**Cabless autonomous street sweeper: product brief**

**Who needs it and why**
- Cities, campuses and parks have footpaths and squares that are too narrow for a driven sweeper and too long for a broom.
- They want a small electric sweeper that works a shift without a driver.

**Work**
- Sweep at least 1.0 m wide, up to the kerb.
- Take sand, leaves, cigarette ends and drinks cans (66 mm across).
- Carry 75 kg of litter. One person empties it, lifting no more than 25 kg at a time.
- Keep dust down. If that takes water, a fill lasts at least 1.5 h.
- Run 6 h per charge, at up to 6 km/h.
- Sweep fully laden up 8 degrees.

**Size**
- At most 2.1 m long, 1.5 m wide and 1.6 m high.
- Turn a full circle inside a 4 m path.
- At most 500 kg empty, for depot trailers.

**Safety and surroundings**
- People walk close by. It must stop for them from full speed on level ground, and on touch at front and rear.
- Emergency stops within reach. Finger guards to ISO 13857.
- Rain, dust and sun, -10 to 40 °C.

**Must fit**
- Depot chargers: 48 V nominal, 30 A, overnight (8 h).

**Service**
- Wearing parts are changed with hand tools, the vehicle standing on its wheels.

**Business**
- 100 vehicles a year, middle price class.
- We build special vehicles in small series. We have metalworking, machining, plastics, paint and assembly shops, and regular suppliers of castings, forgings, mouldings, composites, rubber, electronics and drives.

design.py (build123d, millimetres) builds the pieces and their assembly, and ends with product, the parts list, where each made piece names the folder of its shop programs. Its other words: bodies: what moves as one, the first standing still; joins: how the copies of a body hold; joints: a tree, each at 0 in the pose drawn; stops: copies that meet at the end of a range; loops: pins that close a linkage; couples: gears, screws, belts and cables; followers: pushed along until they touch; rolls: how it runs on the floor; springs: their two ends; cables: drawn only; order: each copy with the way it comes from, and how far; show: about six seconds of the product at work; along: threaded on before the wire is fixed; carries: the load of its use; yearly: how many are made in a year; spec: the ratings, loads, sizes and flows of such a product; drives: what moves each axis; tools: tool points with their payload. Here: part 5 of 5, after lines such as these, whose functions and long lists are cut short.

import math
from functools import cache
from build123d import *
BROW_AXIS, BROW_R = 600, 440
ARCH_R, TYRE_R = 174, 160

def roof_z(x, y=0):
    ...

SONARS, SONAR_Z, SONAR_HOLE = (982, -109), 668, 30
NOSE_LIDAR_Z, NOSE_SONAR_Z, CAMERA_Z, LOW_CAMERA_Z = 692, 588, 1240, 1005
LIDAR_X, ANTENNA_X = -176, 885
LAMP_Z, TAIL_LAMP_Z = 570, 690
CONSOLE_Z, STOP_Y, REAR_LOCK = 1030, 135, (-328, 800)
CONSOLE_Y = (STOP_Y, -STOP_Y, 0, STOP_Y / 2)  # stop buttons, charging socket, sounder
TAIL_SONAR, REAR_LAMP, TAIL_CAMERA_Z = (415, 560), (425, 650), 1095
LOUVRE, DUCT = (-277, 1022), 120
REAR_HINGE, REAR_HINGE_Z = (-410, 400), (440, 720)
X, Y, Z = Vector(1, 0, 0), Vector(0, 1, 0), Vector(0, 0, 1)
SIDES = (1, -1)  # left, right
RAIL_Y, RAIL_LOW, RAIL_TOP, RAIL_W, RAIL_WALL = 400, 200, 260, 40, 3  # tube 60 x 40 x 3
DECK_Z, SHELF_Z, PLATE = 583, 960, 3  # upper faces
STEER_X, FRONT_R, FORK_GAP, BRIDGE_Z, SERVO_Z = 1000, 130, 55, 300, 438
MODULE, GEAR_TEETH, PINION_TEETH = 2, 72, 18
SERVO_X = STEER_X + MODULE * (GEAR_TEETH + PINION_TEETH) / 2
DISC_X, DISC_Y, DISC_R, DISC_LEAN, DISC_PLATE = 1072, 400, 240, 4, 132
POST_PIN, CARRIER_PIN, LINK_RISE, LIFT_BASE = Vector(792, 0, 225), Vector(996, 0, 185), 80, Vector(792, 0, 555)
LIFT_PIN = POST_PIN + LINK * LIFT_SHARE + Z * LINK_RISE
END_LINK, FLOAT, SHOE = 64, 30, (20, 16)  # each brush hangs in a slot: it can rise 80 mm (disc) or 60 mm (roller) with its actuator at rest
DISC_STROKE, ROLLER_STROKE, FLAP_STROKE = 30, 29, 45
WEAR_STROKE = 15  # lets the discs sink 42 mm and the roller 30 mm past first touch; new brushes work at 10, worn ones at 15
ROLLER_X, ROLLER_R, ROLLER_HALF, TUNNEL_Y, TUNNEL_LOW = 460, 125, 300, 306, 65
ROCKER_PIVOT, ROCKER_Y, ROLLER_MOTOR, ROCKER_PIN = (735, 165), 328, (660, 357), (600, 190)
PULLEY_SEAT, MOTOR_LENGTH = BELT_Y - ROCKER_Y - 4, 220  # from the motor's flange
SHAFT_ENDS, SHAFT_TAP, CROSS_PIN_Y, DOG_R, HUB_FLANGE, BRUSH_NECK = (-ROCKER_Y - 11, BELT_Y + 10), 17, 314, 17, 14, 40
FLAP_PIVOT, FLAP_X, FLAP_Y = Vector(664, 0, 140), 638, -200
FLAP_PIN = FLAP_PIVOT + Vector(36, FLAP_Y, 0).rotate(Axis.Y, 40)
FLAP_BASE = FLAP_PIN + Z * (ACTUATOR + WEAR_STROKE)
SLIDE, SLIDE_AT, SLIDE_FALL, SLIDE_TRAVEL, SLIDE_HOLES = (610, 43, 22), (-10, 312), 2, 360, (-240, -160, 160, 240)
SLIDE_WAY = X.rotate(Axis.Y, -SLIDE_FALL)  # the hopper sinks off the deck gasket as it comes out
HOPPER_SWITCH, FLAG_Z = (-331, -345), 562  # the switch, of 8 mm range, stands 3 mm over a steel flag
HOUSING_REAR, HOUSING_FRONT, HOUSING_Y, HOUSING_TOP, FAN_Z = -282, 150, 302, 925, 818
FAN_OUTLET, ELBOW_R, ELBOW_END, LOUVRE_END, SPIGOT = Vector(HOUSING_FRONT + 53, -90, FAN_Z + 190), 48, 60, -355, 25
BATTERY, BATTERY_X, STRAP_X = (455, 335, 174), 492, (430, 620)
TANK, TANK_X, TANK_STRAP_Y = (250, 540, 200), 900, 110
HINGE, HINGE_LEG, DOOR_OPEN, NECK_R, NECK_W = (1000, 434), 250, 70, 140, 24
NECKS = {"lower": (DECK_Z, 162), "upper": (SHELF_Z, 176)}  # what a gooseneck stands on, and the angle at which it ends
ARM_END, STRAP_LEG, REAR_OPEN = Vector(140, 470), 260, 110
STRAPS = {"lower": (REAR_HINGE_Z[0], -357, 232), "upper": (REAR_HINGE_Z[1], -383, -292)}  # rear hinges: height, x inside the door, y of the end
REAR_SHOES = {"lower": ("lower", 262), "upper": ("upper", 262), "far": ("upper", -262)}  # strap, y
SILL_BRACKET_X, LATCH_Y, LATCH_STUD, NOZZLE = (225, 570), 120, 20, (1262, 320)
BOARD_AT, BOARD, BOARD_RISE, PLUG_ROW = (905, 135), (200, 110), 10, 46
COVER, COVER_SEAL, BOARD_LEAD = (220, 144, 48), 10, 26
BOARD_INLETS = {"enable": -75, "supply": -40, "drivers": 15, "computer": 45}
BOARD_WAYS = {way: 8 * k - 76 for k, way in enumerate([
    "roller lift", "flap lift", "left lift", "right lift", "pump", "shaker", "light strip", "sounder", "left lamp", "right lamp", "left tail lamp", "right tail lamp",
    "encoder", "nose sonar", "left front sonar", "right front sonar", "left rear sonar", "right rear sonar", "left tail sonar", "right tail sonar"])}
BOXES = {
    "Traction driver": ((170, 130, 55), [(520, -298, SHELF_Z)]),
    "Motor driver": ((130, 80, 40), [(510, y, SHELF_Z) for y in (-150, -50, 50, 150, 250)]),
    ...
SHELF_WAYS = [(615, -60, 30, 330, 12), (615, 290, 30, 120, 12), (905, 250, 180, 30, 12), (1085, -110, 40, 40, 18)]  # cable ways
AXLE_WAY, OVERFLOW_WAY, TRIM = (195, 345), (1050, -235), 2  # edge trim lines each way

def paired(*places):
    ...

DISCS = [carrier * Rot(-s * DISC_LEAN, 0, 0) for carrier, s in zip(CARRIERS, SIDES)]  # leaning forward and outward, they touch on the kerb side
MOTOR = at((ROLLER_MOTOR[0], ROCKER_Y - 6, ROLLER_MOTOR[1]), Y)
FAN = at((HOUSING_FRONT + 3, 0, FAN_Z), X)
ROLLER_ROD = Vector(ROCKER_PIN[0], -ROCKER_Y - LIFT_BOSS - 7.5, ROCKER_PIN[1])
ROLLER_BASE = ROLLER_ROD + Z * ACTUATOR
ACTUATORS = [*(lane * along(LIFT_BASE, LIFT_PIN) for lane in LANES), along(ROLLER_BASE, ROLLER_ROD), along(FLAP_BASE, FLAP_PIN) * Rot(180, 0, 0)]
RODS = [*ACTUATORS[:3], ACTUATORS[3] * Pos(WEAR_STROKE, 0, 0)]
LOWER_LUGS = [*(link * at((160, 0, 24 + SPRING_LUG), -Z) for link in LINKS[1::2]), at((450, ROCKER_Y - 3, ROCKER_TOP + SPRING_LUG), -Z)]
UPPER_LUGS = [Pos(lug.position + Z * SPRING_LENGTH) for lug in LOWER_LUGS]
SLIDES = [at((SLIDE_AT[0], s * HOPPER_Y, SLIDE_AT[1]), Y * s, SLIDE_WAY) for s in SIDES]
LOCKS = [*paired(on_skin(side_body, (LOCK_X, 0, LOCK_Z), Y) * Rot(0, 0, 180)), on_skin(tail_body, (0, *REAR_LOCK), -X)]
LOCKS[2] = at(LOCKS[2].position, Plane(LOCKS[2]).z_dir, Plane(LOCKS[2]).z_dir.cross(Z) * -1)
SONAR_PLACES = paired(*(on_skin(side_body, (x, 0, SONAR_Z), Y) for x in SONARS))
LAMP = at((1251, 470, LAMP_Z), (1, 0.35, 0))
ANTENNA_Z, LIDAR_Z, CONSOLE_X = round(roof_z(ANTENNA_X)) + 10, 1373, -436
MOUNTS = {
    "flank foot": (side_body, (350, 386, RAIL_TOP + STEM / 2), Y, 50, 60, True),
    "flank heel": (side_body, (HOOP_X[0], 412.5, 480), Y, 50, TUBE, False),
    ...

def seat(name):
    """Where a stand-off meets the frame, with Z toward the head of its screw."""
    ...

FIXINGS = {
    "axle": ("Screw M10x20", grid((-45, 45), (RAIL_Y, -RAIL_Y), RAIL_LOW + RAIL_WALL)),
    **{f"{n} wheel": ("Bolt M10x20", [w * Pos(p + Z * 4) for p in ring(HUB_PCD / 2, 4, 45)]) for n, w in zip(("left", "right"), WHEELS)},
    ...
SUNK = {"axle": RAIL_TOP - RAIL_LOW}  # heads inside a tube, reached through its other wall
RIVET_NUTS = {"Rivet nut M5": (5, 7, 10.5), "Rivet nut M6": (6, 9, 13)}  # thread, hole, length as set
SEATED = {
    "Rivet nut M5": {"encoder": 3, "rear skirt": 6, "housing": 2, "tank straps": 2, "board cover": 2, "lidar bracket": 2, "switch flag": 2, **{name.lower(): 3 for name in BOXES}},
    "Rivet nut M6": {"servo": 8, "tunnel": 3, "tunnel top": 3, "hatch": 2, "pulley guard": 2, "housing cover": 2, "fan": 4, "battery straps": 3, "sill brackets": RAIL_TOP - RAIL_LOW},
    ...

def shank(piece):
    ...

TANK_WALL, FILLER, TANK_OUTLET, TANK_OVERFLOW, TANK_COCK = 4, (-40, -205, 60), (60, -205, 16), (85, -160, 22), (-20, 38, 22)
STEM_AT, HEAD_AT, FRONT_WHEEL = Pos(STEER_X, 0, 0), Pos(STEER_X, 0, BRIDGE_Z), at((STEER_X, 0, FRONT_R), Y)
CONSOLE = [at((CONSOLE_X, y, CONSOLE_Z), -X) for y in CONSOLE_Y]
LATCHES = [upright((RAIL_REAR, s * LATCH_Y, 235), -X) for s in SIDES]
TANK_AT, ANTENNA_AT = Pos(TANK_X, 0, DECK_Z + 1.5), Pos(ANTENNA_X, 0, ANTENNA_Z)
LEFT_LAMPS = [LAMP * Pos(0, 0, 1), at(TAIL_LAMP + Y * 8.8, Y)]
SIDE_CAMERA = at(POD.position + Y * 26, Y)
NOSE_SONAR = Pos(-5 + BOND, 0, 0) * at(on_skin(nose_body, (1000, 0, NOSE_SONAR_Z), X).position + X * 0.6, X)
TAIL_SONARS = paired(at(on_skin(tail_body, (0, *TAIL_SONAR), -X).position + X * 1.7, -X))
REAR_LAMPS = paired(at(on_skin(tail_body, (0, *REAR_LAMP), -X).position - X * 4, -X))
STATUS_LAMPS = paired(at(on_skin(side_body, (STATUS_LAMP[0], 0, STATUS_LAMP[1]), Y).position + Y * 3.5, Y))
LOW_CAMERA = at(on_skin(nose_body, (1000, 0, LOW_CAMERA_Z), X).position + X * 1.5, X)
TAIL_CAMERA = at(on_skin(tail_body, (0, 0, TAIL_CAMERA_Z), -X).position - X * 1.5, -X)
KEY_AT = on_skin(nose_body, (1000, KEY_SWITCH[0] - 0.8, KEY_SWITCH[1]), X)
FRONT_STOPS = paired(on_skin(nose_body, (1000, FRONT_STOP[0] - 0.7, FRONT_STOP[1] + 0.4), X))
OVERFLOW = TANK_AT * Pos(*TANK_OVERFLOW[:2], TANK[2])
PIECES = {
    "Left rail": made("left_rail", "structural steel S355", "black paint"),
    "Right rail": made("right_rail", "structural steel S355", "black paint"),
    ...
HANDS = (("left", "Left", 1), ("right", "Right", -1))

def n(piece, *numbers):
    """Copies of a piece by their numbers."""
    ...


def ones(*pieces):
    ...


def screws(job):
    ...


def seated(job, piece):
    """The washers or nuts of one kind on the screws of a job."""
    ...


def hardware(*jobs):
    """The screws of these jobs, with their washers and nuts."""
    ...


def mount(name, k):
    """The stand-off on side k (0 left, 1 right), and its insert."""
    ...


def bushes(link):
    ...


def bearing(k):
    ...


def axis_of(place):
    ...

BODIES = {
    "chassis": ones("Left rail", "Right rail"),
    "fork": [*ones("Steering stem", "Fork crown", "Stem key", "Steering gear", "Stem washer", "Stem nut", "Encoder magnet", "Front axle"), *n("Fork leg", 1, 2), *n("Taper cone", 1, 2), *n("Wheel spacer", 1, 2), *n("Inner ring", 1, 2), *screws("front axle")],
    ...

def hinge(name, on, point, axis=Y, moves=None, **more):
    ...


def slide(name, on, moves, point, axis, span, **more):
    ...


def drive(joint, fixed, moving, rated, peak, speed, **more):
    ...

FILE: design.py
JOINTS = [
    hinge("steering", "chassis", (STEER_X, 0, 340), Z, "fork", range=[-60, 60]),
    hinge("front wheel", "fork", FRONT_WHEEL.position),
    hinge("pinion", "chassis", (SERVO_X, 0, SERVO_Z), Z),
    hinge("rocker", "chassis", (ROCKER_PIVOT[0], 0, ROCKER_PIVOT[1])),
    hinge("roller", "rocker", (ROLLER_X, 0, ROLLER_R), -Y),
    hinge("roller rotor", "rocker", MOTOR.position, -Y),
    hinge("roller actuator", "chassis", ROLLER_BASE),
    slide("roller lift", "roller actuator", "roller rod", ROLLER_ROD + Z * 140, Z, [-WEAR_STROKE, ROLLER_STROKE]),
    slide("roller float", "roller rod", "roller shoe", ROLLER_ROD, Z, [0, FLOAT]),
    hinge("flap", "chassis", FLAP_PIVOT, -Y),
    hinge("flap actuator", "chassis", FLAP_BASE),
    slide("flap lift", "flap actuator", "flap rod", FLAP_PIN + Z * 150, Z, [0, FLAP_STROKE]),
    hinge("fan", "chassis", FAN.position + X * 110, -X, "impeller"),
    hinge("rear door", "chassis", (*REAR_HINGE, REAR_HINGE_Z[0] + 5), -Z, range=[0, REAR_OPEN], after={"rear lock": 90}, holds_by="hand"),
    hinge("rear lock", "rear door", LOCKS[2].position, axis_of(LOCKS[2]), holds_by=["Lock body-3", "Lock core-3"]),
    slide("hopper", "chassis", "hopper", SLIDES[0].position, -SLIDE_WAY, [0, SLIDE_TRAVEL], after={"rear lock": 90, "rear door": REAR_OPEN, "left latch": 180, "right latch": 180}),
]
OPENED, UNSCREWED = {"rear lock": 90, "rear door": REAR_OPEN}, 360 * shank("Cover knob")
KNOBS = {f"cover knob {k}": place.position for k, place in enumerate(FIXINGS["housing cover"][1], 1)}
JOINTS += [{**slide(name, "chassis", name, point, -X, [0, UNSCREWED], comes_out=True, after=OPENED), "type": "screw", "pitch": 1} for name, point in KNOBS.items()]
JOINTS += [slide("filter cover", "chassis", "filter cover", (HOUSING_REAR - 4, 0, 752), -X, [0, 12], comes_out=True, after=OPENED | dict.fromkeys(KNOBS, UNSCREWED))]
LOOPS = [{"between": ["roller shoe", "rocker"], "at": list(ROLLER_ROD), "axis": list(Y)}, {"between": ["flap rod", "flap"], "at": list(FLAP_PIN), "axis": list(Y)}]
SPRINGS = [{"copy": f"Relief spring-{k}", "from": [body, list(low.position)], "to": ["chassis", list(high.position)]}
           for k, (body, low, high) in enumerate(zip(("left upper link", "right upper link", "rocker"), LOWER_LUGS, UPPER_LUGS), 1)]
# The weight of a brush keeps its shoe at the foot of the slot, until the road lifts it
FOLLOWERS = [{"joint": f"{name} float", "between": [f"Float shoe-{k}", f"Float link-{k}"], "toward": -1} for k, name in enumerate(("left", "right", "roller"), 1)]
STOPS = [
    {"joint": "rear door", "at": 0, "between": ["Rear door-1", "Right tail strike-1"]},
    {"joint": "rear door", "at": REAR_OPEN, "between": ["Upper hinge strap-1", screws("rear stops")[1]]},
    {"joint": "hopper", "at": 0, "between": ["Hopper-1", "Mouth gasket-1"]},
    {"joint": "hopper", "at": SLIDE_TRAVEL, "between": ["Slide bar-1", "Slide channel-1"]},
    *({"joint": follower["joint"], "at": end, "between": follower["between"]} for follower in FOLLOWERS for end in (0, FLOAT)),
]
# steering 0.64 N m x 200, held to 120 by its driver; discs 0.32 N m x 30 x 0.85; roller 1.75 N m x 3 x 2 x 0.9
DRIVES = [
    drive("steering", "Steering servo-1", "Servo shaft-1", 60, 120, 60),
    drive("roller", "Roller motor-1", "Roller motor shaft-1", 9, 22, 3000),
    drive("roller lift", "Actuator-3", "Actuator rod-3", 750, 750, 6, brake=True),
    drive("flap lift", "Actuator-4", "Actuator rod-4", 750, 750, 6, brake=True),
    drive("fan", "Fan-1", "Impeller-1", 0.95, 1.9, 18000),
]
for k, (side, Side, s) in enumerate(HANDS, 1):
    lane = Y * s * DISC_Y
    BODIES |= {
        f"{side} wheel": [*(f"{p}-{k}" for p in ("Axle hub", "Rear rim", "Rear tyre", "Wheel cover", "Wheel cap")), *screws(f"{side} wheel"), *screws(f"{side} cover")],
        f"{side} lower link": [f"Disc link-{2 * k - 1}", *bushes(2 * k - 1)],
        f"{side} upper link": [f"Disc link-{2 * k}", f"Spring lug-{k}", *bushes(2 * k), *n("Lift spacer", 2 * k - 1, 2 * k), *hardware(f"{side} lift pin")],
        f"{side} carrier": [*(f"{p}-{k}" for p in ("Disc carrier", "Motor plate", "Disc gearmotor")), *hardware(f"{side} carrier pins", f"{side} gearmotor")],
        f"{side} disc": [*(f"{p}-{k}" for p in ("Disc shaft", "Disc flange", "Disc brush", "End washer")), *hardware(f"{side} flange", f"{side} brush")],
        f"{side} actuator": [f"Actuator-{k}"],
        f"{side} rod": [f"{p}-{k}" for p in ("Actuator rod", "Fork pin", "Float link")],
        f"{side} shoe": [f"Float shoe-{k}", f"Float washer-{k}"],
        f"{side} door": [*ones(f"{Side} door", f"{Side} handle", f"{Side} lower shoe", f"{Side} upper shoe", f"{Side} far shoe"), *(f"{p}-{k}" for p in ("Lower gooseneck", "Upper gooseneck", "Lock body", "Lock nut")), *n("Door bush", 2 * k - 1, 2 * k), *hardware(*(f"{side} {name} shoe" for name in ("lower", "upper", "far")))],
        f"{side} lock": [f"Lock core-{k}", f"Lock cam-{k}"],
        f"{side} latch": [f"Hopper latch-{k}"],
    }
    JOINTS += [
        hinge(f"{side} wheel", "chassis", (0, s * 430, TYRE_R)),
        hinge(f"{side} lower link", "chassis", POST_PIN + lane),
        hinge(f"{side} upper link", "chassis", POST_PIN + Z * LINK_RISE + lane),
        hinge(f"{side} carrier", f"{side} lower link", CARRIER_PIN + lane),
        hinge(f"{side} actuator", "chassis", LIFT_BASE + lane),
        slide(f"{side} lift", f"{side} actuator", f"{side} rod", (LIFT_BASE + LIFT_PIN) / 2 + lane, (LIFT_BASE - LIFT_PIN).normalized(), [-WEAR_STROKE, DISC_STROKE]),
        slide(f"{side} float", f"{side} rod", f"{side} shoe", LIFT_PIN + lane, (LIFT_BASE - LIFT_PIN).normalized(), [0, FLOAT]),
        hinge(f"{side} disc", f"{side} carrier", (DISCS[k - 1] * Pos(0, 0, 145)).position, axis_of(DISCS[k - 1]) * -s),
        hinge(f"{side} door", "chassis", (HINGE[0], s * HINGE[1], DECK_Z + 10), Z * -s, range=[0, DOOR_OPEN], after={f"{side} lock": 90}, holds_by="hand"),
        hinge(f"{side} lock", f"{side} door", LOCKS[k - 1].position, axis_of(LOCKS[k - 1]), holds_by=[f"Lock body-{k}", f"Lock core-{k}"]),
        hinge(f"{side} latch", "chassis", LATCHES[k - 1].position, X, holds_by=[f"Wave washer-{k}", f"Hopper latch-{k}"]),
    ]
    LOOPS += [
        {"between": [f"{side} upper link", f"{side} carrier"], "at": list(CARRIER_PIN + Z * LINK_RISE + lane), "axis": list(Y)},
        {"between": [f"{side} shoe", f"{side} upper link"], "at": list(LIFT_PIN + lane), "axis": list(Y)},
    ]
    STOPS += [
        {"joint": f"{side} door", "at": angle, "between": [f"Upper gooseneck-{k}", screws("door stops")[k - 1]]} for angle in (0, DOOR_OPEN)
    ]
    DRIVES += [
        drive(f"{side} wheel", "Transaxle-1", f"Axle hub-{k}", 88, 175, 600, brake=True),
        drive(f"{side} lift", f"Actuator-{k}", f"Actuator rod-{k}", 750, 750, 6, brake=True),
        drive(f"{side} disc", f"Disc gearmotor-{k}", f"Disc shaft-{k}", 8, 20, 540),
    ]

# ---------------------------------------------------------------- Joins, and the order of assembly
JOINS = []


def put(copies, way=None, travel=80, **joins):
    """One step; each keyword is a kind of join, with the copies that the last one is joined to."""
    copies = [copies] if isinstance(copies, str) else copies
    for kind, others in joins.items():
        JOINS.extend([copies[-1], other, kind] for other in ([others] if isinstance(others, str) else others))
    return {"put": copies, **({"from": list(way), "travel": travel} if way is not None else {})}


def led(copies, *moves):
    """One step of several straight moves, from the piece's place outward."""
    return {"put": [copies] if isinstance(copies, str) else copies, "path": [list(move) for move in moves]}


# Ways to the screws that lie deep inside: the moves that follow their own length, on the left side
REACH = {
    "servo bracket": [(0, 0, 140)], "servo": [(0, 0, 210)], "door stops": [(0, 0, 30)], "gear guard": [(0, 0, 140)], **{name.lower(): [(0, 0, 90)] for name, (_, places) in BOXES.items() if places[0][2] == SHELF_Z},
    "lower nose mount": [(-62, 0, 0), (0, 800, 0)], "upper nose mount": [(-35, 0, -20), (0, 800, 0)],
    "flank heel": [(450, 0, 0), (0, 400, 0)], "flank toe": [(0, -150, 0), (0, 0, -600)], "rear eave": [(120, 0, 0), (0, 0, 200)],
    "quarter mount": [(480, 0, -80), (0, 400, 0)], "door strike": [(200, 0, -70), (0, 400, 0)],
    "rear roof mount": [(360, 0, -90), (0, 1000, 0)], "front roof mount": [(-100, 0, -90), (0, 1000, 0)], "roof lidar": [(0, 0, -80), (0, 100, 0), (480, 0, 0), (0, 700, 0)],
    "console mount": [(0, 0, 45), (0, 700, 0)], "sill brackets": [(0, 0, 220), (0, 300, 0)],
}
NUT_REACH = {"head": 100}  # and how much further their nuts come


def group(name, steps, way, travel):
    return [{"group": name, "steps": steps}, put(f"@{name}", way, travel)]

def fasten(*jobs, only=None):
    """Steps that drive the screws of these jobs with their loose washers and nuts, those of one direction together."""
    steps = []
    for job in jobs:
        piece, places = FIXINGS[job]
        ways = {}
        for k, place in enumerate(places):
            if only is None or k in only:
                ways.setdefault(tuple(round(v, 5) for v in axis_of(place)), []).append(k)
        hand = -1 if only and places[only[0]].position.Y < 0 else 1
        further = [(x, y * hand, z) for x, y, z in REACH.get(job, [])]
        loose = [(seated(job, name), depths[job]) for name, depths in SEATED.items() if job in depths and name not in (*RIVET_NUTS, "Weld nut")]
        for way, ks in ways.items():
            steps += [put([copies[k] for k in ks], way, 8) for copies, depth in loose if not depth]
            steps += [led([screws(job)[k] for k in ks], Vector(way) * (shank(piece) + 2 + SUNK.get(job, 0)), *further)]
            steps += [put([copies[k] for k in ks], -Vector(way), shank(piece) - depth + 2 + NUT_REACH.get(job, 0)) for copies, depth in loose if depth]
    return steps


def set_nuts(*jobs, into):
    """Steps that set the rivet nuts of these jobs, after coating; into is their sheet or tube, or one for each."""
    steps = []
    for job in jobs:
        copies = seated(job, next(piece for piece in RIVET_NUTS if job in SEATED[piece]))
        JOINS.extend([copy, host, "crimp"] for copy, host in zip(copies, [into] * len(copies) if isinstance(into, str) else into))
        steps.append(put(copies, axis_of(FIXINGS[job][1][0]), 15))
    return steps


def padded(strap_copy, *pads):
    """A strap as a group with its self-adhesive pads."""
    return [{"group": strap_copy, "steps": [put(strap_copy), *(put(c, -Z, 20, glue=strap_copy) for c in n("Strap pad", *pads))]}]


def actuator(k):
    """Steps that pin the link into an actuator's fork, and fit its shoe or bush."""
    link = f"Float link-{k}" if k < 4 else "Flap link-1"
    steps = [put([f"Actuator-{k}", f"Actuator rod-{k}"]), put(link, Plane(RODS[k - 1]).x_dir, 30), put(f"Fork pin-{k}", Y, 25, press=[f"Actuator rod-{k}", link])]
    return steps + ([put(f"Float shoe-{k}", Y, 15), put(f"Float washer-{k}", -Y, 10)] if k < 4 else [put("Door bush-9", Y, 12, press=link)])


def bond_mounts(panel_copy, names, sides):
    """Steps that bond stand-offs inside a panel, on a jig that copies the frame."""
    steps = []
    for name in names:
        for k in sides:
            piece, insert = mount(name, k)
            way = MOUNTS[name][2]
            steps += [put(piece, Vector(-way.X, way.Y * (2 * k - 1), -way.Z), 60, glue=panel_copy), put(insert, axis_of(paired(seat(name))[k]), 15, press=piece)]
    return steps


RAILS, FRONT_RAILS, HOOPS, WAIST = ones("Left rail", "Right rail"), n("Front rail", 1, 2), ones("Rear hoop", "Middle hoop", "Front hoop"), n("Waist rail", 1, 2)
BRIDGE = [put("Steering bridge-1", weld=FRONT_RAILS), *(put(rib, -Z, weld="Steering bridge-1") for rib in n("Bridge rib", 1, 2))]
# The frame is MIG welded in a jig; deck, shelf and tray are stitched
ORDER = [put(RAILS), *(put(f"{p} cross member-1", Z, weld=RAILS) for p in ("Rear", "Middle", "Front")), *(put(r, X, weld="Front cross member-1") for r in FRONT_RAILS)]
ORDER += [put(stud, -X, 30, weld="Rear cross member-1") for stud in n("Latch stud", 1, 2)]
ORDER += [put("Nose cross member-1", Z, weld=FRONT_RAILS), put("Bumper plate-1", -Z, weld="Nose cross member-1"), *group("bridge", BRIDGE, Z, 80)]
for k, (side, Side, s) in enumerate(HANDS, 1):
    ORDER += [put(f"Bumper stay-{k}", -Z, weld=RAILS[k - 1]), put(f"Pivot hanger-{k}", -Z, weld=RAILS[k - 1]), put(f"Disc post-{k}", X, weld="Front cross member-1")]
    ORDER += [put(f"Hopper rail-{k}", Z, weld=ones("Rear cross member", "Middle cross member")), put(f"Lower post-{k}", Z, weld=FRONT_RAILS[k - 1]), put(f"Mudguard-{k}", Y * s, weld=RAILS[k - 1])]
ORDER += [*(put(h, Z, weld=RAILS) for h in HOOPS), *(put(w, -X, 1100, weld=HOOPS) for w in WAIST), *(put(b, Z, weld=WAIST) for b in ones("Rear bearer", "Front bearer")), *(put(arm, -X, weld=HOOPS[0]) for arm in n("Hinge arm", 1, 2))]
ORDER += [put("Deck-1", X, 1750, weld=[*WAIST, *n("Lower post", 1, 2), *n("Disc post", 1, 2)]), *(put(c, Z, 10, weld="Deck-1") for c in n("Filter nut", 1, 2, 3, 4)), put("Battery tray-1", Z, weld="Deck-1"), put("Tank tray-1", Z, weld="Deck-1")]
ORDER += [*(put(p, Z, weld="Deck-1") for p in n("Upper post", 1, 2)), put("Shelf-1", X, 900, weld=[HOOPS[2], *n("Upper post", 1, 2)]), *(put(h, Z, weld="Shelf-1") for h in n("Shelf hanger", 1, 2))]
ORDER += [*(put(c, -Z, 40, weld="Deck-1") for c in [*ones("Lift hanger", "Flap hanger", "Spring hanger"), *n("Deck lug", 1, 2), *n("Hinge boss", 1, 3)]), *(put(c, -Z, 40, weld="Shelf-1") for c in n("Hinge boss", 2, 4))]
ORDER += [put("Hanger boss-1", -Y, 20, weld="Lift hanger-1"), put("Hanger boss-2", -Y, 20, weld="Flap hanger-1"), put("Console rail-1", -X, weld=HOOPS[0])]
ORDER += [*(put(p, Z, weld=HOOPS[:2]) for p in ones("Left rear purlin", "Right rear purlin")), *(put(f"{Side} front purlin-1", Z, weld=[*HOOPS[1:], f"Shelf hanger-{k}"]) for k, (_, Side, _) in enumerate(HANDS, 1)), put("Lidar plate-1", Z, weld=ones("Left rear purlin", "Right rear purlin")), put("Lidar post-1", Z, weld="Lidar plate-1")]
ORDER += [*set_nuts("tunnel", into="Middle cross member-1"), *set_nuts("tunnel top", into="Rear bearer-1"), *set_nuts("pulley guard", into=RAILS[0]), *(put(c, Z, 15, press="Steering bridge-1") for c in n("Dowel", 1, 2))]
ORDER += set_nuts("housing", "battery straps", "tank straps", "lidar bracket", *(name.lower() for name, (_, places) in BOXES.items() if places[0][2] == DECK_Z), into="Deck-1")
ORDER += set_nuts("board cover", *(name.lower() for name, (_, places) in BOXES.items() if places[0][2] == SHELF_Z), into="Shelf-1")
WALLS, SKIRT_NUTS = ones("Tunnel wall", "Hatch wall"), seated("side skirts", "Weld nut")
FLAP = [put("Litter flap-1"), *(put(c, X, 20, weld="Litter flap-1") for c in ["Flap lever-1", *seated("front skirt", "Weld nut")]), *(put(c, Y * s, 12, press="Litter flap-1") for c, s in zip(n("Door bush", 7, 8), SIDES))]
FLAP += [put("Front skirt-1", -X, 20), put("Cross strip-2", -X, 20), *fasten("front skirt")]
TUNNEL = [put("Tunnel back-1"), *(put(w, X, weld="Tunnel back-1") for w in WALLS), put("Tunnel hood-1", X, 400, weld=WALLS), *(put(c, -Y, 10, weld=WALLS[0]) for c in SKIRT_NUTS[:3])]
TUNNEL += [*set_nuts("rear skirt", into="Tunnel back-1"), *set_nuts("hatch", into=WALLS[1]), *group("flap", FLAP, X, 80), *fasten("flap pivots")]
TUNNEL += [put("Side skirt-1", Y, 20), put("Side strip-1", Y, 20), *fasten("side skirts", only=(0, 1, 2)), put("Rear skirt-1", -X, 20), put("Cross strip-1", -X, 20), *fasten("rear skirt")]
TUNNEL_HATCH = [put("Tunnel hatch-1"), *(put(c, Y, 10, weld="Tunnel hatch-1") for c in SKIRT_NUTS[3:]), put("Side skirt-2", -Y, 20), put("Side strip-2", -Y, 20), *fasten("side skirts", only=(3, 4, 5))]
ROCKER = [put("Cross shaft-1"), put("Drive rocker-1", Y, weld="Cross shaft-1"), put("Idler rocker-1", -Y, weld="Cross shaft-1"), put("Rocker boss-1", -Y, 20, weld="Idler rocker-1")]
ROCKER += [put("Belt guard-1", -Z, weld="Drive rocker-1"), put("Spring lug-3", Z, weld="Drive rocker-1"), *(put(f"Pivot bush-{k}", Y * s, 25, press="Cross shaft-1") for k, s in enumerate(SIDES, 1))]
FORK = [put("Fork crown-1"), put("Steering stem-1", Z, weld="Fork crown-1"), *(put(leg, -Z, weld="Fork crown-1") for leg in n("Fork leg", 1, 2))]

# Steering
HEAD = [put("Steering head-1"), put(ones("Taper cone", "Taper cup"), -Z, 40, press="Steering head-1"), put(["Taper cone-2", "Taper cup-2"], Z, 30, press="Steering head-1"), put("Stem seal-1", -Z, 20, press="Steering head-1")]
WHEEL = [put(ones("Front rim", "Front tyre")), put(bearing(1), -Y, 30, press="Front rim-1"), put("Front axle-1", Y, 120), put(bearing(2), Y, 40, press="Front rim-1"), put("Wheel spacer-1", -Y, 20), put("Wheel spacer-2", Y, 20)]
SERVO = [put(ones("Steering servo", "Servo shaft")), put("Steering pinion-1", -Z, 30), put("Small washer-1", -Z, 10), *fasten("pinion")]
ORDER += [*group("head", HEAD, Z, 40), *fasten("head"), *group("fork", FORK, -Z, 300), put("Stem key-1", X, 20), put("Steering gear-1", Z, 50), put("Stem washer-1", Z, 20), put("Stem nut-1", Z, 25)]
ORDER += [led("Gear guard-1", Z * 134, Y * 200, Z * -60, Y * 450), *fasten("gear guard"), put("Encoder magnet-1", Z, 20, glue="Steering stem-1")]
ORDER += [{"group": "bracket", "steps": [put("Servo bracket-1"), *set_nuts("servo", "encoder", into="Servo bracket-1")]}, led("@bracket", Z * 15, X * -260), *fasten("servo bracket"), put("Encoder-1", Z, 30), *fasten("encoder"), *group("servo", SERVO, Z, 220), *fasten("servo")]
ORDER += [*group("front wheel", WHEEL, -Z, 200), *fasten("front axle")]

# Axle, tunnel and roller
ORDER += [put(["Transaxle-1", *n("Axle hub", 1, 2)], -Z, 150), *fasten("axle")]
ORDER += [*group("actuator 3", actuator(3), -Z, 520), *group("actuator 4", actuator(4), -Z, 460), *fasten("roller lift base", "flap lift base")]
ORDER += [*group("tunnel", TUNNEL, -Z, 600), *fasten("tunnel", "tunnel top", "flap pin")]
ORDER += [{"group": "rocker", "steps": ROCKER}, led("@rocker", X * -8, Z * -420), put("Pivot pin-1", Y, 40), put("Pivot pin-2", -Y, 40), *fasten("rocker pivots")]
SPINDLE = [put("Roller shaft-1"), put("Roller hub-1", Y, 100), put("Roller pin-1", Z, 30, press=ones("Roller shaft", "Roller hub")), *(put(c, -Y, 15, press="Roller hub-1") for c in n("Roller pin", 3, 4, 5, 6))]
ORDER += [*group("roller shaft", SPINDLE, Y, 800), put("Roller collar-1", -Y, 50), put("Roller pin-2", Z, 30, press=ones("Roller shaft", "Roller collar"))]
ORDER += [*(led(f"Roller brush-{k}", Y * -(HUB_FLANGE + 0.5), X * s * 16, Z * -300) for k, s in enumerate(SIDES, 1)), led("Brush clip-1", Y * -14, Z * 4, Y * -300)]
JOINS += [["Brush clip-1", half, "clamp"] for half in n("Roller brush", 1, 2)]
for k, s in enumerate(SIDES, 1):
    housing = f"Bearing cartridge-{k}"
    ORDER += group(f"cartridge {k}", [put(housing), put([f"Aligning inner ring-{k}", f"Aligning outer ring-{k}"], Y * -s, 25, press=housing)], Y * s, 70)
ORDER += [*fasten("cartridges"), put("Bearing spacer-1", Y, 40), put("Pulley key-1", X, 12), put("Big pulley-1", Y), put("End washer-3", Y, 10), put("End washer-4", -Y, 10), *fasten("shaft ends")]
ORDER += [*group("hatch", TUNNEL_HATCH, -Z, 170), *fasten("hatch")]
ORDER += [led(ones("Roller motor", "Roller motor shaft"), Y * -70, X * 208, Y * 700), *fasten("roller motor"), put("Small pulley-1", Y, 25), put("Small washer-2", Y, 10), *fasten("motor pulley"), {"put": ["Belt-1"], "in_place": "wound"}]  # the belt is hung on with the motor slack in its slots
ORDER += [put("Relief spring-3", X, 30), put("Pulley guard-1", Y, 120), *fasten("pulley guard", "roller lift pin")]

# Disc arms
for k, (side, Side, s) in enumerate(HANDS, 1):
    up, lower, upper = axis_of(DISCS[k - 1]), 2 * k - 1, 2 * k
    steps = [*actuator(k), put(f"Actuator spacer-{lower}", Y, 20), put(f"Actuator spacer-{upper}", -Y, 20)]
    ORDER += [{"group": f"actuator {k}", "steps": steps}, led(f"@actuator {k}", X * 50, Z * -40, X * 350), *fasten("link pins", only=(k + 3,))]
    for link in (upper, lower):
        steps = [put(f"Disc link-{link}")]
        steps += [put(f"Spring lug-{k}", Z, 20, weld=f"Disc link-{link}")] if link == upper else []
        steps += [put(b, Y * w, 10, press=f"Disc link-{link}") for b, w in zip(bushes(link), SIDES * 2)]
        ORDER += [{"group": f"link {link}", "steps": steps}, led(f"@link {link}", (26, 0, -70), Z * -350)]
        ORDER += [put(n("Lift spacer", lower, upper), -Z, 300)] if link == upper else []
    ORDER += [*fasten("link pins", only=(k - 1, k + 1)), *fasten(f"{side} lift pin"), put(f"Relief spring-{k}", Y * s, 120)]
    steps = [put(f"Motor plate-{k}"), put(f"Disc carrier-{k}", -X, weld=f"Motor plate-{k}"), put([f"Disc gearmotor-{k}", f"Disc shaft-{k}"], up, 60), *fasten(f"{side} gearmotor")]
    ORDER += [*group(f"carrier {k}", [*steps, put(f"Disc flange-{k}", -up, 45), put(f"End washer-{k}", -up, 10), *fasten(f"{side} flange")], X, 50), *fasten(f"{side} carrier pins")]
    ORDER += [put([f"Rear rim-{k}", f"Rear tyre-{k}"], Y * s), *fasten(f"{side} wheel")]

# Dust path, batteries, water and electronics
HOUSING = [put("Filter housing-1"), put("Fan wall-1", X, weld="Filter housing-1"), put("Housing frame-1", -X, weld="Filter housing-1"), *set_nuts("fan", into="Fan wall-1"), *set_nuts("housing cover", into="Housing frame-1"), put(ones("Fan", "Impeller"), X), *fasten("fan"), put("Housing grommet-1", Z, 15, snap="Filter housing-1")]
SHAKER = [put("Shaker bar-1"), *set_nuts("shaker", into="Shaker bar-1"), put("Shaker-1", Z), *fasten("shaker"), put(n("Bobbin", 1, 2), -Z, 40), *fasten("shaker bar"), put(n("Filter clamp", 1, 2), -Z, 40), *fasten("bobbins")]
HOPPER = [put("Hopper-1"), *(put(f"{Side} hopper side-1", Y * s, weld="Hopper-1") for _, Side, s in HANDS), *set_nuts("switch flag", into="Right hopper side-1"), put("Switch flag-1", -Y), *fasten("switch flag")]
HOPPER += [put("Hopper handle-1", -X), *fasten("hopper handle"), *(put([f"Slide channel-{k}", f"Slide bar-{k}"], Y * s) for k, s in enumerate(SIDES, 1)), *fasten("slide bars")]
HOPPER += [led(f"Litter tub-{k}", X * (-40 if k < 4 else 1), Z * 320) for k in range(1, 7)]
JOINS += [[tub, "Hopper-1", "rests"] for tub in n("Litter tub", 1, 2, 3, 4, 5, 6)] + [["Exhaust hose-1", spigot, "clamp"] for spigot in ones("Fan elbow", "Louvre")]
ORDER += [put("Lidar grommet-1", Z, 120, snap="Lidar plate-1"), *(put(c, Z, 15, snap="Deck-1") for c in [*n("Deck grommet", 1, 2), *n("Side way trim", 1, 2), "Nose way trim-1"])]
ORDER += [*(put(c, Z, 15, snap="Shelf-1") for c in ["Nose way trim-2", *ones("Long way trim", "Short way trim", "Board way trim")]), put("Hopper switch-1", Z, 30), put("Switch nut-1", Z, 50), put("Switch nut-2", -Z, 25)]
ORDER += [put("Mouth gasket-1", -X, glue="Tunnel back-1"), put("Deck gasket-1", -Z, glue="Deck-1"), {"group": "hopper", "steps": HOPPER}, led("@hopper", SLIDE_WAY * -SLIDE_TRAVEL, X * -340), *fasten("slide channels")]
ORDER += [put("Battery-1", Y, 500), put("Battery-2", -Y, 500), *padded("Battery strap-1", 1, 2), put("@Battery strap-1", Z, 180), *padded("Battery strap-2", 3, 4), put("@Battery strap-2", Z, 180), *fasten("battery straps")]
ORDER += [{"group": "housing", "steps": HOUSING}, led("@housing", Z * 45, X * -800), *fasten("housing"), led("Filter-1", Z * 24, X * -520), {"group": "shaker", "steps": SHAKER}, led("@shaker", Z * 8, X * -520)]
ORDER += [*(led(screws("filter")[k::2], Z * 145, Y * s * 40, X * -480) for k, s in enumerate(SIDES)), put("Housing cover-1", -X), *fasten("housing cover")]
ORDER += [put("Fan elbow-1", Z, 300, glue="Fan-1"), led("Exhaust hose-1", X * -30, Z * -26, X * -500), *({**put(c, clamp="Exhaust hose-1"), "in_place": "opened"} for c in n("Hose clip", 1, 2))]
ORDER += [{"group": "tank", "steps": [put("Water tank-1"), put("Dip tube-1", Z, 200, snap="Water tank-1")]}, led("@tank", Z * 45, Y * 800)]
for k, s in ((2, -1), (1, 1)):
    ORDER += [*padded(f"Tank strap-{k}", 4 + k), led(f"@Tank strap-{k}", Z * 30, Y * (315 - s * TANK_STRAP_Y), X * 30, Y * 300)]
ORDER += [*fasten("tank straps"), *(put(c, Z, 20, snap="Water tank-1") for c in ones("Filler cap", "Overflow spigot")), put("Tank cock-1", -Y, 200, snap="Water tank-1")]
for name, (_, places) in BOXES.items():
    if name != "Shaker":
        ORDER += [put(n(name, *range(1, len(places) + 1)), Z, 60), *fasten(name.lower())]
ORDER += [*fasten("board spacers"), put("Control board-1", Z, 30), *fasten("board"), *(put(c, Z, 60, glue="Shelf-1") for c in ones("Outlet seal", "Inlet seal")), put("Board cover-1", Z, 60), *fasten("board cover"), *fasten("nozzles")]
ORDER += [*group("nose lidar", [put(ones("Nose lidar", "Lidar window")), put("Lidar bracket-1", -Z), *fasten("nose lidar")], X, 100), *fasten("lidar bracket")]
for k, (side, Side, s) in enumerate(HANDS, 1):
    for j, level in enumerate(NECKS):
        neck = f"{level.title()} gooseneck-{k}"
        steps = [put(neck), put(f"Door bush-{2 * k - 1 + j}", -Z, 12, press=neck)]
        for name in (level, "far")[:j + 1]:
            steps += [put(f"{Side} {name} shoe-1", Z, 50), *fasten(f"{side} {name} shoe")]
        ORDER += [{"group": f"{side} {level} hinge", "steps": steps}, led(f"@{side} {level} hinge", Z * 20, Y * s * 300)]
ORDER += fasten("hinge pins", "door stops")

# Panels: each gets its fittings on the bench; sensors and lamps sit in silicone, which a knife frees. Doors are bonded to their shoes in place, shimmed to the gap
FLANK_MOUNTS = ["flank foot", "flank heel", "flank toe", "rear eave", "front eave"]
TAIL_MOUNTS = ["tail mount", "tail strike", "console mount"]
NOSE = [put("Nose-1"), *bond_mounts("Nose-1", ["lower nose mount", "upper nose mount"], (0, 1)), put("Nose bezel-1", X, glue="Nose-1"), put("Sonar-5", X, 40, glue="Nose-1"), *(put(c, X, 50, glue="Nose-1") for c in n("Camera", 3, 4))]
NOSE += [put("Key switch-1", axis_of(KEY_AT), 50), put("Panel nut-5", -axis_of(KEY_AT), 50)]
for k, place in enumerate(FRONT_STOPS):
    NOSE += [put(f"Stop button-{k + 3}", axis_of(place), 60), put(f"Panel nut-{k + 6}", -axis_of(place), 60)]
TAIL = [put("Tail-1"), *bond_mounts("Tail-1", TAIL_MOUNTS, (0, 1)), put("Tail console-1", -X, glue="Tail-1"), put([*n("Stop button", 1, 2), *ones("Charging socket", "Sounder")], -X), put(n("Panel nut", 1, 2, 3, 4), X, 60)]
TAIL += [put("Rear door seal-1", X, glue="Tail-1"), *(put(c, -X, glue="Tail-1") for c in ["Louvre-1", "Camera-5", *n("Sonar", 6, 7), *n("Tail lamp", 3, 4)])]
ORDER += [*group("nose", NOSE, X, 400), *fasten("lower nose mount", "upper nose mount"), *group("tail", TAIL, -X, 150), *fasten(*TAIL_MOUNTS)]
ORDER += [*group("valance", [put("Valance-1"), *bond_mounts("Valance-1", ["valance mount"], (0, 1)), put("Rear edge-1", -X, glue="Valance-1")], -X, 150), *fasten("valance mount")]
for k, (side, Side, s) in enumerate(HANDS, 1):
    out, flank, quarter, sill, door = Y * s, *ones(f"{Side} flank", f"{Side} quarter", f"{Side} sill", f"{Side} door")
    lamp_way = axis_of(paired(LAMP)[k - 1])
    steps = [put(flank), *bond_mounts(flank, FLANK_MOUNTS, (k - 1,)), put(f"{Side} pod-1", out, glue=flank), put(f"Camera-{k}", out, 45, glue=f"{Side} pod-1")]
    steps += [put(f"{Side} blister-1", out, glue=flank), put(f"Lamp insert-{k}", lamp_way, 10, glue=f"{Side} blister-1"), put(f"Lamp-{k}", lamp_way, 25, glue=f"Lamp insert-{k}")]
    steps += [put(f"{Side} tail lens-1", out, glue=flank), put(f"Tail lamp-{k}", -out, 30, glue=f"{Side} tail lens-1"), put(f"{Side} door seal-1", -out, 200, glue=flank)]
    for j in (2 * k - 1, 2 * k):
        way = axis_of(SONAR_PLACES[j - 1])
        steps += [put(f"Sonar holder-{j}", way, 20, glue=flank), put(f"Sonar-{j}", way, 35, glue=f"Sonar holder-{j}")]
    ORDER += [*group(f"{side} flank", steps, out, 300), *fasten(*FLANK_MOUNTS, only=(k - 1,))]
    ORDER += [*group(f"{side} quarter", [put(quarter), *bond_mounts(quarter, ["quarter mount", "door strike"], (k - 1,)), put(f"Lamp-{k + 2}", out, 25, glue=quarter)], out, 200), *fasten("quarter mount", "door strike", only=(k - 1,))]
    steps = [put(sill), *bond_mounts(sill, ["sill mount"], (k - 1,))]
    for j in (2 * k - 1, 2 * k):
        steps += [put(f"Sill bracket-{j}", -out, glue=sill), put(seated("sill brackets", "Rivet nut M6")[j - 1], Z, 15, crimp=f"Sill bracket-{j}")]
    ORDER += [*group(f"{side} sill", steps, out, 220), *fasten("sill mount", only=(k - 1,)), *fasten("sill brackets", only=(2 * k - 2, 2 * k - 1))]
BUMPER = [put("Bumper-1"), *bond_mounts("Bumper-1", ["bumper horn", "bumper ear"], (0, 1)), put("Safety edge-1", X, 300, glue="Bumper-1"), put("Chin-1", -X, glue="Bumper-1")]
ROOF = [put("Roof-1"), put("Visor-1", Z, glue="Roof-1"), put("Light strip-1", -Z, glue="Visor-1"), *bond_mounts("Roof-1", ["rear roof mount", "front roof mount"], (0, 1))]
ROOF += [put("Antenna base-1", Z, glue="Roof-1"), put("Antenna stalk-1", Z), put("Stalk nut-1", -Z, 20), put("Antenna-1", Z, 25)]
ORDER += [*group("bumper", BUMPER, X, 600), *fasten("bumper horn", "bumper ear"), *group("roof", ROOF, Z, 150), *fasten("rear roof mount", "front roof mount")]
ORDER += [*group("lidar dish", [put("Lidar dish-1"), put("Roof gasket-1", -Z, 15, glue="Lidar dish-1")], Z, 20), put("Roof lidar-1", Z), *fasten("roof lidar")]
ORDER += [put(n(piece, 1, 2), -X, LATCH_STUD + 2) for piece in ("Wave washer", "Hopper latch", "Latch nut")]
for k, level in enumerate(STRAPS, 5):
    leaf = f"{level.title()} hinge strap-1"
    steps = [put(leaf), put(f"Door bush-{k}", -Z, 12, press=leaf)]
    for name in (name for name, (on, _) in REAR_SHOES.items() if on == level):
        steps += [put(f"{name.title()} rear shoe-1", Z, 50), *fasten(f"{name} rear shoe")]
    ORDER += group(f"{level} rear hinge", steps, -X, 150)
ORDER += fasten("rear hinge pins", "rear stops")
DOOR = [put("Rear door-1", glue=[f"{name.title()} rear shoe-1" for name in REAR_SHOES]), put("Rear handle-1", -X, glue="Rear door-1"), put(["Lock core-3", "Lock body-3"], axis_of(LOCKS[2]), 30), put("Lock nut-3", -axis_of(LOCKS[2]), 15)]
ORDER += [*group("rear door", DOOR, -X, 100), led("Lock cam-3", axis_of(LOCKS[2]) * -10, X * 680, Y * -400)]
for k, (side, Side, s) in enumerate(HANDS, 1):
    way = axis_of(LOCKS[k - 1])
    steps = [put(f"{Side} door-1", glue=ones(f"{Side} lower shoe", f"{Side} upper shoe", f"{Side} far shoe")), put(f"{Side} handle-1", way, glue=f"{Side} door-1"), put([f"Lock core-{k}", f"Lock body-{k}"], way, 30), put(f"Lock nut-{k}", -way, 15)]
    ORDER += group(f"{side} door", steps, Y * s, 80)
    ORDER += [led(f"Lock cam-{k}", way * -10, (0, s * -15, -50), X * 230, Z * -950)]
    ORDER += [put(f"Disc brush-{k}", -axis_of(DISCS[k - 1]), 40), *fasten(f"{side} brush"), put(f"Wheel cover-{k}", Y * s), put(f"Wheel cap-{k}", Y * s), *fasten(f"{side} cover")]


# ---------------------------------------------------------------- Harness
def wire(d, finish, *stations):
    """A cable along straight runs with rounded corners. A station is a point on the chassis, or (body, point)."""
    stations = [(s[0], Vector(s[1])) if isinstance(s, tuple) and isinstance(s[0], str) else ("chassis", Vector(s)) for s in stations]
    runs = [b[1] - a[1] for a, b in zip(stations, stations[1:])]
    through = [(*stations[0], runs[0])]
    for k, ((body, corner), a, b) in enumerate(zip(stations[1:], runs, runs[1:])):
        reach = min(5 * d + 15, a.length * (0.9 if k == 0 else 0.48), b.length * (0.9 if k == len(runs) - 2 else 0.48))
        through += [(body, corner - a.normalized() * reach, a), (body, corner + b.normalized() * reach, b)]
    through.append((*stations[-1], runs[-1]))
    return {"d": d, "finish": finish, "through": [[body, [round(v, 1) for v in p], [round(v, 3) for v in way.normalized()]] for body, p, way in through]}


def plug(name, offset=0, copy=0):
    (length, _, high), places = BOXES[name]
    return Vector(places[copy]) + (length / 2 - 14, offset, high + 10)


def over(point, z):
    return Vector(point.X, point.Y, z)


def jumper(d, finish, a, b, z):
    return wire(d, finish, a, over(a, z), over(b, z), b)


def dropped(start, y, z, top=1075):
    """From a plug on the shelf, down through the long cable way to height z."""
    return [start, over(start, top), (SHELF_WAYS[0][0], y, top), (SHELF_WAYS[0][0], y, z)]


def from_board(way, z):
    """From a socket in the board's row, out under the cover, and up or down to height z."""
    start = Vector(BOARD_AT[0] + BOARD_WAYS[way], BOARD_AT[1] + PLUG_ROW, BOARD_TOP)
    return [start, start + Z * BOARD_LEAD, start + (0, BOARD_LEAD, BOARD_LEAD), (start.X, SHELF_WAYS[2][1], BOARD_TOP + BOARD_LEAD), (start.X, SHELF_WAYS[2][1], z)]


def to_board(start, inlet, z):
    """From a plug on the shelf to the board's supply and bus sockets."""
    end = Vector(BOARD_AT[0] + BOARD_INLETS[inlet], BOARD_AT[1] - PLUG_ROW, BOARD_TOP)
    return [start, over(start, z), (end.X, 25, z), (end.X, 25, BOARD_TOP + BOARD_LEAD), end + (0, -BOARD_LEAD, BOARD_LEAD), end + Z * BOARD_LEAD, end]


def behind(place, depth, lead=40):
    """The last run to the back of a sensor or lamp."""
    return [(place * Pos(0, 0, -depth - lead)).position, (place * Pos(0, 0, -depth)).position]


# Rails:  48 V, two packs of 60 A each, in parallel: main switch and 80 A slow fuse, then the fuse box's live busbar
#         live busbar: charging socket, 12 V 15 A converter, 24 V 25 A converter, and the contactor, which feeds the drive busbar
#         drive busbar: the six drivers
#         24 V: control board, on a 15 A fuse; actuators, pump and shaker draw through the contactor's second pole
#         12 V: computer with cameras and lidars, router, receiver, safety relay, contactor coil
# Loads:  transaxle 47 A (94 A peak), brake and encoder: traction driver, 14 mm hybrid cable
#         roller 13 A, fan 7 A, steering 5 A, discs 2 A each, with their Hall sensors: one 30 A driver each, 8 to 10 mm hybrid cables
#         four actuators 2 A, pump 0.9 A, shaker 1.3 A, lamps, strip and sounder 1.1 A, seven sonars, steering encoder: control board,
#         each way behind a resettable fuse or a current limit; status and rear lamps are looped from the strip and the tail lamps
#         five cameras and two lidars: computer;  antenna: receiver;  drivers, packs, board, safety relay and computer share one CAN bus,
#         with 120 ohm in the plugs at its two ends, the left pack and the safety relay
# Stop:   all four buttons (break contacts, the front pair in series), both edges (8k2), the nose lidar's field and the hopper switch (OSSD) feed the safety relay,
#         which drops the contactor: every motor and actuator loses its supply and the brake closes. Lamps, sensors and computer stay on,
#         and only the key switch resets it
# Speed:  1.67 m/s at most, which the brake stops in 0.5 m, inside the lidar's 0.8 m field; 0.8 m/s beyond 25 degrees of steering,
#         or 0.13 g of the 0.44 g that would tip it; 0.15 m/s in reverse and near things, which stops in 18 of the edges' 20 mm
POWER, MOTOR_LEAD, SIGNAL, HOSE = "orange rubber", "black rubber", "grey rubber", "clear"
BOARD_TOP = SHELF_Z + BOARD_RISE + 3
PACKS = [Vector(BATTERY_X + 195, s * BATTERY[1] / 2, DECK_Z + BATTERY[2] + 17.5) for s in SIDES]
DRIVERS = [[plug("Motor driver", offset, k) for offset in (-24, 0, 24)] for k in range(5)]  # right disc, steering, fan, roller, left disc
CABLES = [
    jumper(12, POWER, PACKS[0], plug("Main switch", 18), 870),
    jumper(12, POWER, PACKS[1], plug("Main switch", 0), 840),
    wire(12, POWER, *dropped(plug("Fuse box", -54), -200, 900, 1090), over(plug("Main switch", -18), 900), plug("Main switch", -18)),
    jumper(12, POWER, plug("Fuse box", -41), plug("Contactor", -1), 1100),
    jumper(12, POWER, plug("Contactor", -14), plug("Fuse box", -28), 1120),
    jumper(12, POWER, plug("Fuse box", -15), plug("Traction driver", 40), 1140),
    *(jumper(7, POWER, plug("Fuse box", 8 * k - 4), d[0], 1100 + 8 * k) for k, d in enumerate(DRIVERS)),
    jumper(6, POWER, plug("Fuse box", 36), plug("Converter 24 V", -22), 1085),
    jumper(6, POWER, plug("Fuse box", 44), plug("Converter 12 V", -24), 1095),
    wire(8, POWER, plug("Fuse box", 53), over(plug("Fuse box", 53), 1150), (-300, 0, 1150), *behind(CONSOLE[2], 40, 70)),
    jumper(4, MOTOR_LEAD, plug("Converter 12 V", -16), plug("Safety relay", 12), 1075),
    wire(3, SIGNAL, *dropped(plug("Safety relay", 8) - X * 6, -130, 900, 1065), (400, HOPPER_SWITCH[1], 900), (*HOPPER_SWITCH, 900), (*HOPPER_SWITCH, FLAG_Z + 61)),
    wire(3, SIGNAL, *dropped(plug("Safety relay", -18), -145, 910, 1070), (400, -355, 910), (-305, -355, 910), (-305, -355, 750), (-305, -435, 680), (-305, -435, 100), (-400, -300, 100), (-400, -300, 158)),
    wire(3, SIGNAL, plug("Safety relay", -24), over(plug("Safety relay", -24), 1105), (1093, -103, 1105), (1093, -103, 700), *behind(KEY_AT, 40, 40)),
    wire(4, SIGNAL, *dropped(plug("Safety relay", -8) - X * 6, -60, 925), (1100, -340, 925), *behind(FRONT_STOPS[1], 50)),
    wire(4, SIGNAL, *behind(FRONT_STOPS[1], 50)[::-1], (1070, -330, 880), (1070, 330, 880), *behind(FRONT_STOPS[0], 50)),
    wire(4, SIGNAL, plug("Safety relay", -30), over(plug("Safety relay", -30), 1115), (1078, -102, 1115), (1078, -102, 800), (1135, 30, NOSE_LIDAR_Z + 20), (1190, 30, NOSE_LIDAR_Z + 20)),
    jumper(4, SIGNAL, plug("Safety relay", 24), plug("Computer", -45), 1090),
    wire(6, MOTOR_LEAD, *to_board(plug("Contactor", 8) + X * 6, "enable", 1135)),
    wire(3, MOTOR_LEAD, *from_board("sounder", 1145), (-236, CONSOLE_Y[3], 1145), *behind(CONSOLE[3], 40, 160)),
    wire(4, SIGNAL, plug("Computer", -60), over(plug("Computer", -60), 1095), (1180, 0, 1095), *behind(LOW_CAMERA, 34, 50)),
    wire(4, SIGNAL, plug("Computer", -75), over(plug("Computer", -75), 1175), (-345, -20, 1175), *behind(TAIL_CAMERA, 34, 45)),
    wire(16, HOSE, OVERFLOW.position + Z * 24, OVERFLOW.position + Z * 90, (*OVERFLOW_WAY, OVERFLOW.position.Z + 90), (*OVERFLOW_WAY, RAIL_TOP)),
    jumper(4, MOTOR_LEAD, plug("Safety relay", 4), plug("Contactor", 14), 1125),
    jumper(5, MOTOR_LEAD, plug("Converter 12 V", -8), plug("Computer", 90), 1085),
    jumper(4, MOTOR_LEAD, plug("Converter 12 V", 8), plug("Router", -30), 1050),
    jumper(4, MOTOR_LEAD, plug("Converter 12 V", 22), plug("Positioning receiver", 30), 1070),
    wire(6, MOTOR_LEAD, *to_board(plug("Converter 24 V", 22), "supply", 1060)),
    wire(5, SIGNAL, *to_board(plug("Computer", 78), "computer", 1075)),
    wire(4, SIGNAL, *to_board(DRIVERS[4][1], "drivers", 1080)),
    *(jumper(4, SIGNAL, a[1] - X * 6, b[1] + X * 6, 1045) for a, b in zip(DRIVERS, DRIVERS[1:])),
    jumper(4, SIGNAL, DRIVERS[0][1], plug("Traction driver", 0), 1060),
    wire(4, SIGNAL, *dropped(plug("Traction driver", 20), -175, 820), over(PACKS[1] + Y * 25, 820), PACKS[1] + Y * 25),
    jumper(4, SIGNAL, PACKS[1] - Y * 25, PACKS[0] - Y * 25, 805),
    jumper(5, SIGNAL, plug("Router", 10), plug("Computer", 66), 1100),
    jumper(5, SIGNAL, plug("Positioning receiver", -30), plug("Computer", 54), 1080),
    wire(14, MOTOR_LEAD, *dropped(plug("Traction driver", -40), -218, 905, 1100), (430, 335, 905), (*AXLE_WAY, 820), (*AXLE_WAY, 212), (70, 215, 212), (-60, 215, 212)),
    wire(8, MOTOR_LEAD, *dropped(DRIVERS[1][2], -10, 920), (SERVO_X, 0, 920), (SERVO_X, 0, SERVO_Z + 190)),
    wire(8, MOTOR_LEAD, *dropped(DRIVERS[2][2], 40, FAN_Z), (500, 0, FAN_Z), (FAN * Pos(0, 0, 225)).position),
    wire(10, MOTOR_LEAD, *dropped(DRIVERS[3][2], 90, 890), (797, 300, 890), (797, 300, 480), (770, 20, 480), ("rocker", (ROLLER_MOTOR[0], 20, ROLLER_MOTOR[1])), ("rocker", (MOTOR * Pos(0, 0, -MOTOR_LENGTH)).position)),
    wire(5, MOTOR_LEAD, *from_board("roller lift", 870), (797, -300, 870), (797, -300, 440), (700, ROLLER_ROD.Y, 440), ("roller actuator", (ACTUATORS[2] * Pos(34, 0, 58)).position)),
    wire(5, MOTOR_LEAD, *from_board("flap lift", 877), (795, -312, 877), (795, -312, 380), (650, -290, 377), ("flap actuator", (ACTUATORS[3] * Pos(34, 20, 38)).position)),
    wire(5, MOTOR_LEAD, *from_board("pump", 880), (1030, -290, 880), over(plug("Water pump"), 800), plug("Water pump")),
    wire(5, MOTOR_LEAD, *from_board("shaker", 1130), over(plug("Shaker"), 1130), plug("Shaker")),
    wire(4, SIGNAL, *from_board("encoder", 850), (1050, 35, 850), (1050, 35, 530), (STEER_X, 0, 530), (STEER_X, 0, SERVO_Z + 36)),
    wire(4, SIGNAL, *from_board("nose sonar", 830), (1140, 60, 830), (1140, 0, 615), (1180, 0, 604), *behind(NOSE_SONAR, 22, 18)),
    wire(3, MOTOR_LEAD, *from_board("light strip", 1170), (400, 330, 1170), (400, 330, 1285), (400, 415, 1294), (400, 415, roof_z(400, 415) - 2)),
    wire(6, SIGNAL, plug("Computer", 20), over(plug("Computer", 20), 1085), (1085, -115, 1075), (1085, -115, 800), (1135, -30, NOSE_LIDAR_Z + 20), (1190, -30, NOSE_LIDAR_Z + 20)),
    wire(6, SIGNAL, plug("Computer", 5), over(plug("Computer", 5), 1140), (LIDAR_X, 0, 1180), (LIDAR_X, 0, LIDAR_Z)),
    wire(4, SIGNAL, plug("Computer", 38), over(plug("Computer", 38), 1120), (940, 0, 1180), (940, 0, CAMERA_Z), (BROW_AXIS + BROW_R - 30, 0, CAMERA_Z)),
    wire(4, SIGNAL, plug("Positioning receiver"), over(plug("Positioning receiver"), 1090), (ANTENNA_X, 0, 1150), (ANTENNA_X, 0, ANTENNA_Z + 42)),
    wire(3, SIGNAL, *dropped(plug("Safety relay", -12), -110, 935), (1120, -140, 935), (1120, -140, 480), (1125, -270, 330), (1165, -280, 182), (1295, -250, 182), (1305, -250, 136), (1345, -250, 136), (1345, -250, 158)),
    wire(8, HOSE, (TANK_AT * Pos(*TANK_OUTLET[:2], TANK[2] + 20)).position, (TANK_X + TANK_OUTLET[0], TANK_OUTLET[1], 860), (1040, -310, 840), over(plug("Water pump", -18), 760), plug("Water pump", -18)),
]

for k, (side, Side, s) in enumerate(HANDS):
    top = DISCS[k] * Pos(0, 0, 320)
    gearbox = (ACTUATORS[k] * Pos(34, 0, 42)).position - Y * s * 20
    lamp, tail_lamp = paired(*LEFT_LAMPS)[2 * k:2 * k + 2]
    driver, nozzle, outlet = DRIVERS[4 - 4 * k][2], Vector(NOZZLE[0], s * NOZZLE[1], RAIL_LOW + 6), plug("Water pump", 20 - 10 * k)
    CABLES += [
        wire(8, MOTOR_LEAD, *dropped(driver, (310, -80)[k], 910), (812, s * 322, 910), (812, s * 322, 490), (960, s * 290, 500), (f"{side} carrier", (top * Pos(0, 0, 130)).position), (f"{side} carrier", top.position)),
        wire(5, MOTOR_LEAD, *from_board(f"{side} lift", 860), (830, s * 322, 860), (830, s * 322, gearbox.Z), (f"{side} actuator", gearbox)),
        wire(3, MOTOR_LEAD, *from_board(f"{side} lamp", 845), (828, s * 298, 845), (828, s * 298, 560), (1120, s * 300, 560), (1186, s * 400, LAMP_Z), (1186, s * 474, LAMP_Z), (1233, s * 470, LAMP_Z)),
        wire(3, MOTOR_LEAD, *from_board(f"{side} tail lamp", 1205), (770, s * 242, 1205), (-250, s * 242, 1205), (-250, s * 365, 1120), (-250, s * 365, TAIL_LAMP_Z), (-315, s * 365, TAIL_LAMP_Z), *behind(tail_lamp, 18, 90)),
        wire(4, SIGNAL, *from_board(f"{side} front sonar", 835), (975, s * 330, 835), *behind(SONAR_PLACES[2 * k], 22, 70)),
        wire(4, SIGNAL, *from_board(f"{side} rear sonar", 1197), (770, s * 236, 1197), (-28, s * 236, 1197), (-28, s * 365, 1120), (-28, s * 365, SONAR_Z), (-109, s * 365, SONAR_Z), *behind(SONAR_PLACES[2 * k + 1], 22, 80)),
        wire(4, SIGNAL, plug("Computer", -15 - 15 * k), over(plug("Computer", -15 - 15 * k), 1110), *behind(paired(SIDE_CAMERA)[k], 34, 110)),
        wire(4, SIGNAL, plug("Safety relay", -2 - 5 * k), over(plug("Safety relay", -2 - 5 * k), 1165), (-236, s * STOP_Y, 1165), *behind(CONSOLE[k], 50, 150)),
        wire(4, SIGNAL, *from_board(f"{side} tail sonar", 1140), (770, s * 230, 1189), (-244, s * 230, 1189), (-244, s * 372, 1110), (-244, s * 372, 640), (-312, s * 372, 640), (-318, s * TAIL_SONAR[0], 610), *behind(TAIL_SONARS[k], 22, 34)),
        wire(3, MOTOR_LEAD, *behind(tail_lamp, 18, 30)[::-1], *behind(REAR_LAMPS[k], 18, 30)),
        wire(3, MOTOR_LEAD, (60, s * 422, roof_z(60, 422) - 2), (60, s * 422, 1304), (60, s * 340, 1300), (60, s * 340, 1180), *behind(STATUS_LAMPS[k], 18, 35)),
        wire(6, HOSE, outlet, over(outlet, 700), (1140, -150, 700), (1104, -124 - 8 * k, 660), (1104, -124 - 8 * k, 500), *([(1140, -60, 480), (1135, 150, 470)] if s > 0 else []), (1115, s * 265, 400), (1170, s * 285, 236), over(nozzle, 236), nozzle),
    ]

SWEEP = {"left disc": 900, "right disc": 900, "roller": 2400, "fan": 7200}
product = {
    "name": "Autonomous street sweeper",
    "yearly": 100,
    "pieces": PIECES,
    "bodies": BODIES,
    "joins": JOINS,
    "joints": JOINTS,
    "stops": STOPS,
    "loops": LOOPS,
    "couples": [
        {"follows": "pinion", "drive": "steering", "ratio": -GEAR_TEETH / PINION_TEETH, "between": ["Steering pinion-1", "Steering gear-1"]},
        {"follows": "roller rotor", "drive": "roller", "between": ["Small pulley-1", "Big pulley-1"], "belt": "Belt-1"},
    ],
    "followers": FOLLOWERS,
    "springs": SPRINGS,
    "drives": DRIVES,
    "rolls": {"along": list(X), "wheels": [["left wheel", "Rear tyre-1"], ["right wheel", "Rear tyre-2"], ["front wheel", "Front tyre-1"]]},
    "tools": [{"on": "Hopper-1", "at": [0, 0, 380], "payload_kg": 75}],
    "carries": [{"on": ["Hopper-1"], "newtons": 750}],
    "cables": CABLES,
    "order": ORDER,
    "show": [
        {"move": {"left lift": DISC_STROKE, "right lift": DISC_STROKE, "roller lift": ROLLER_STROKE}, "seconds": 0.8},
        {"move": {"left lift": 0, "right lift": 0, "roller lift": 0}, "seconds": 0.8},
        {"move": {"roll": 700, **SWEEP}, "seconds": 2, "steady": True},
        {"move": {"roll": 900, "steering": 45, "flap lift": FLAP_STROKE, **{j: 1.5 * v for j, v in SWEEP.items()}}, "seconds": 1, "steady": True},
        {"move": {"roll": 1200, "steering": -20, "flap lift": 0, **{j: 2 * v for j, v in SWEEP.items()}}, "seconds": 1.2, "steady": True},
        {"move": {"steering": 0, "left lift": DISC_STROKE, "right lift": DISC_STROKE, "roller lift": ROLLER_STROKE}, "seconds": 0.8},
    ],
    # 900 W on average: traction 200, roller 250, fan 250, discs 100, electronics 100; the packs hold 7.7 kWh
    "spec": {"grams": 415000, "size": [1850, 1280, 1440], "volts": 48, "watts": 900, "run_hours": 6,
             "flows": [{"of": "air", "in": list(FAN.position + X * 6), "out": [LOUVRE_END - SPIGOT, *LOUVRE], "bore": 6}]},
}
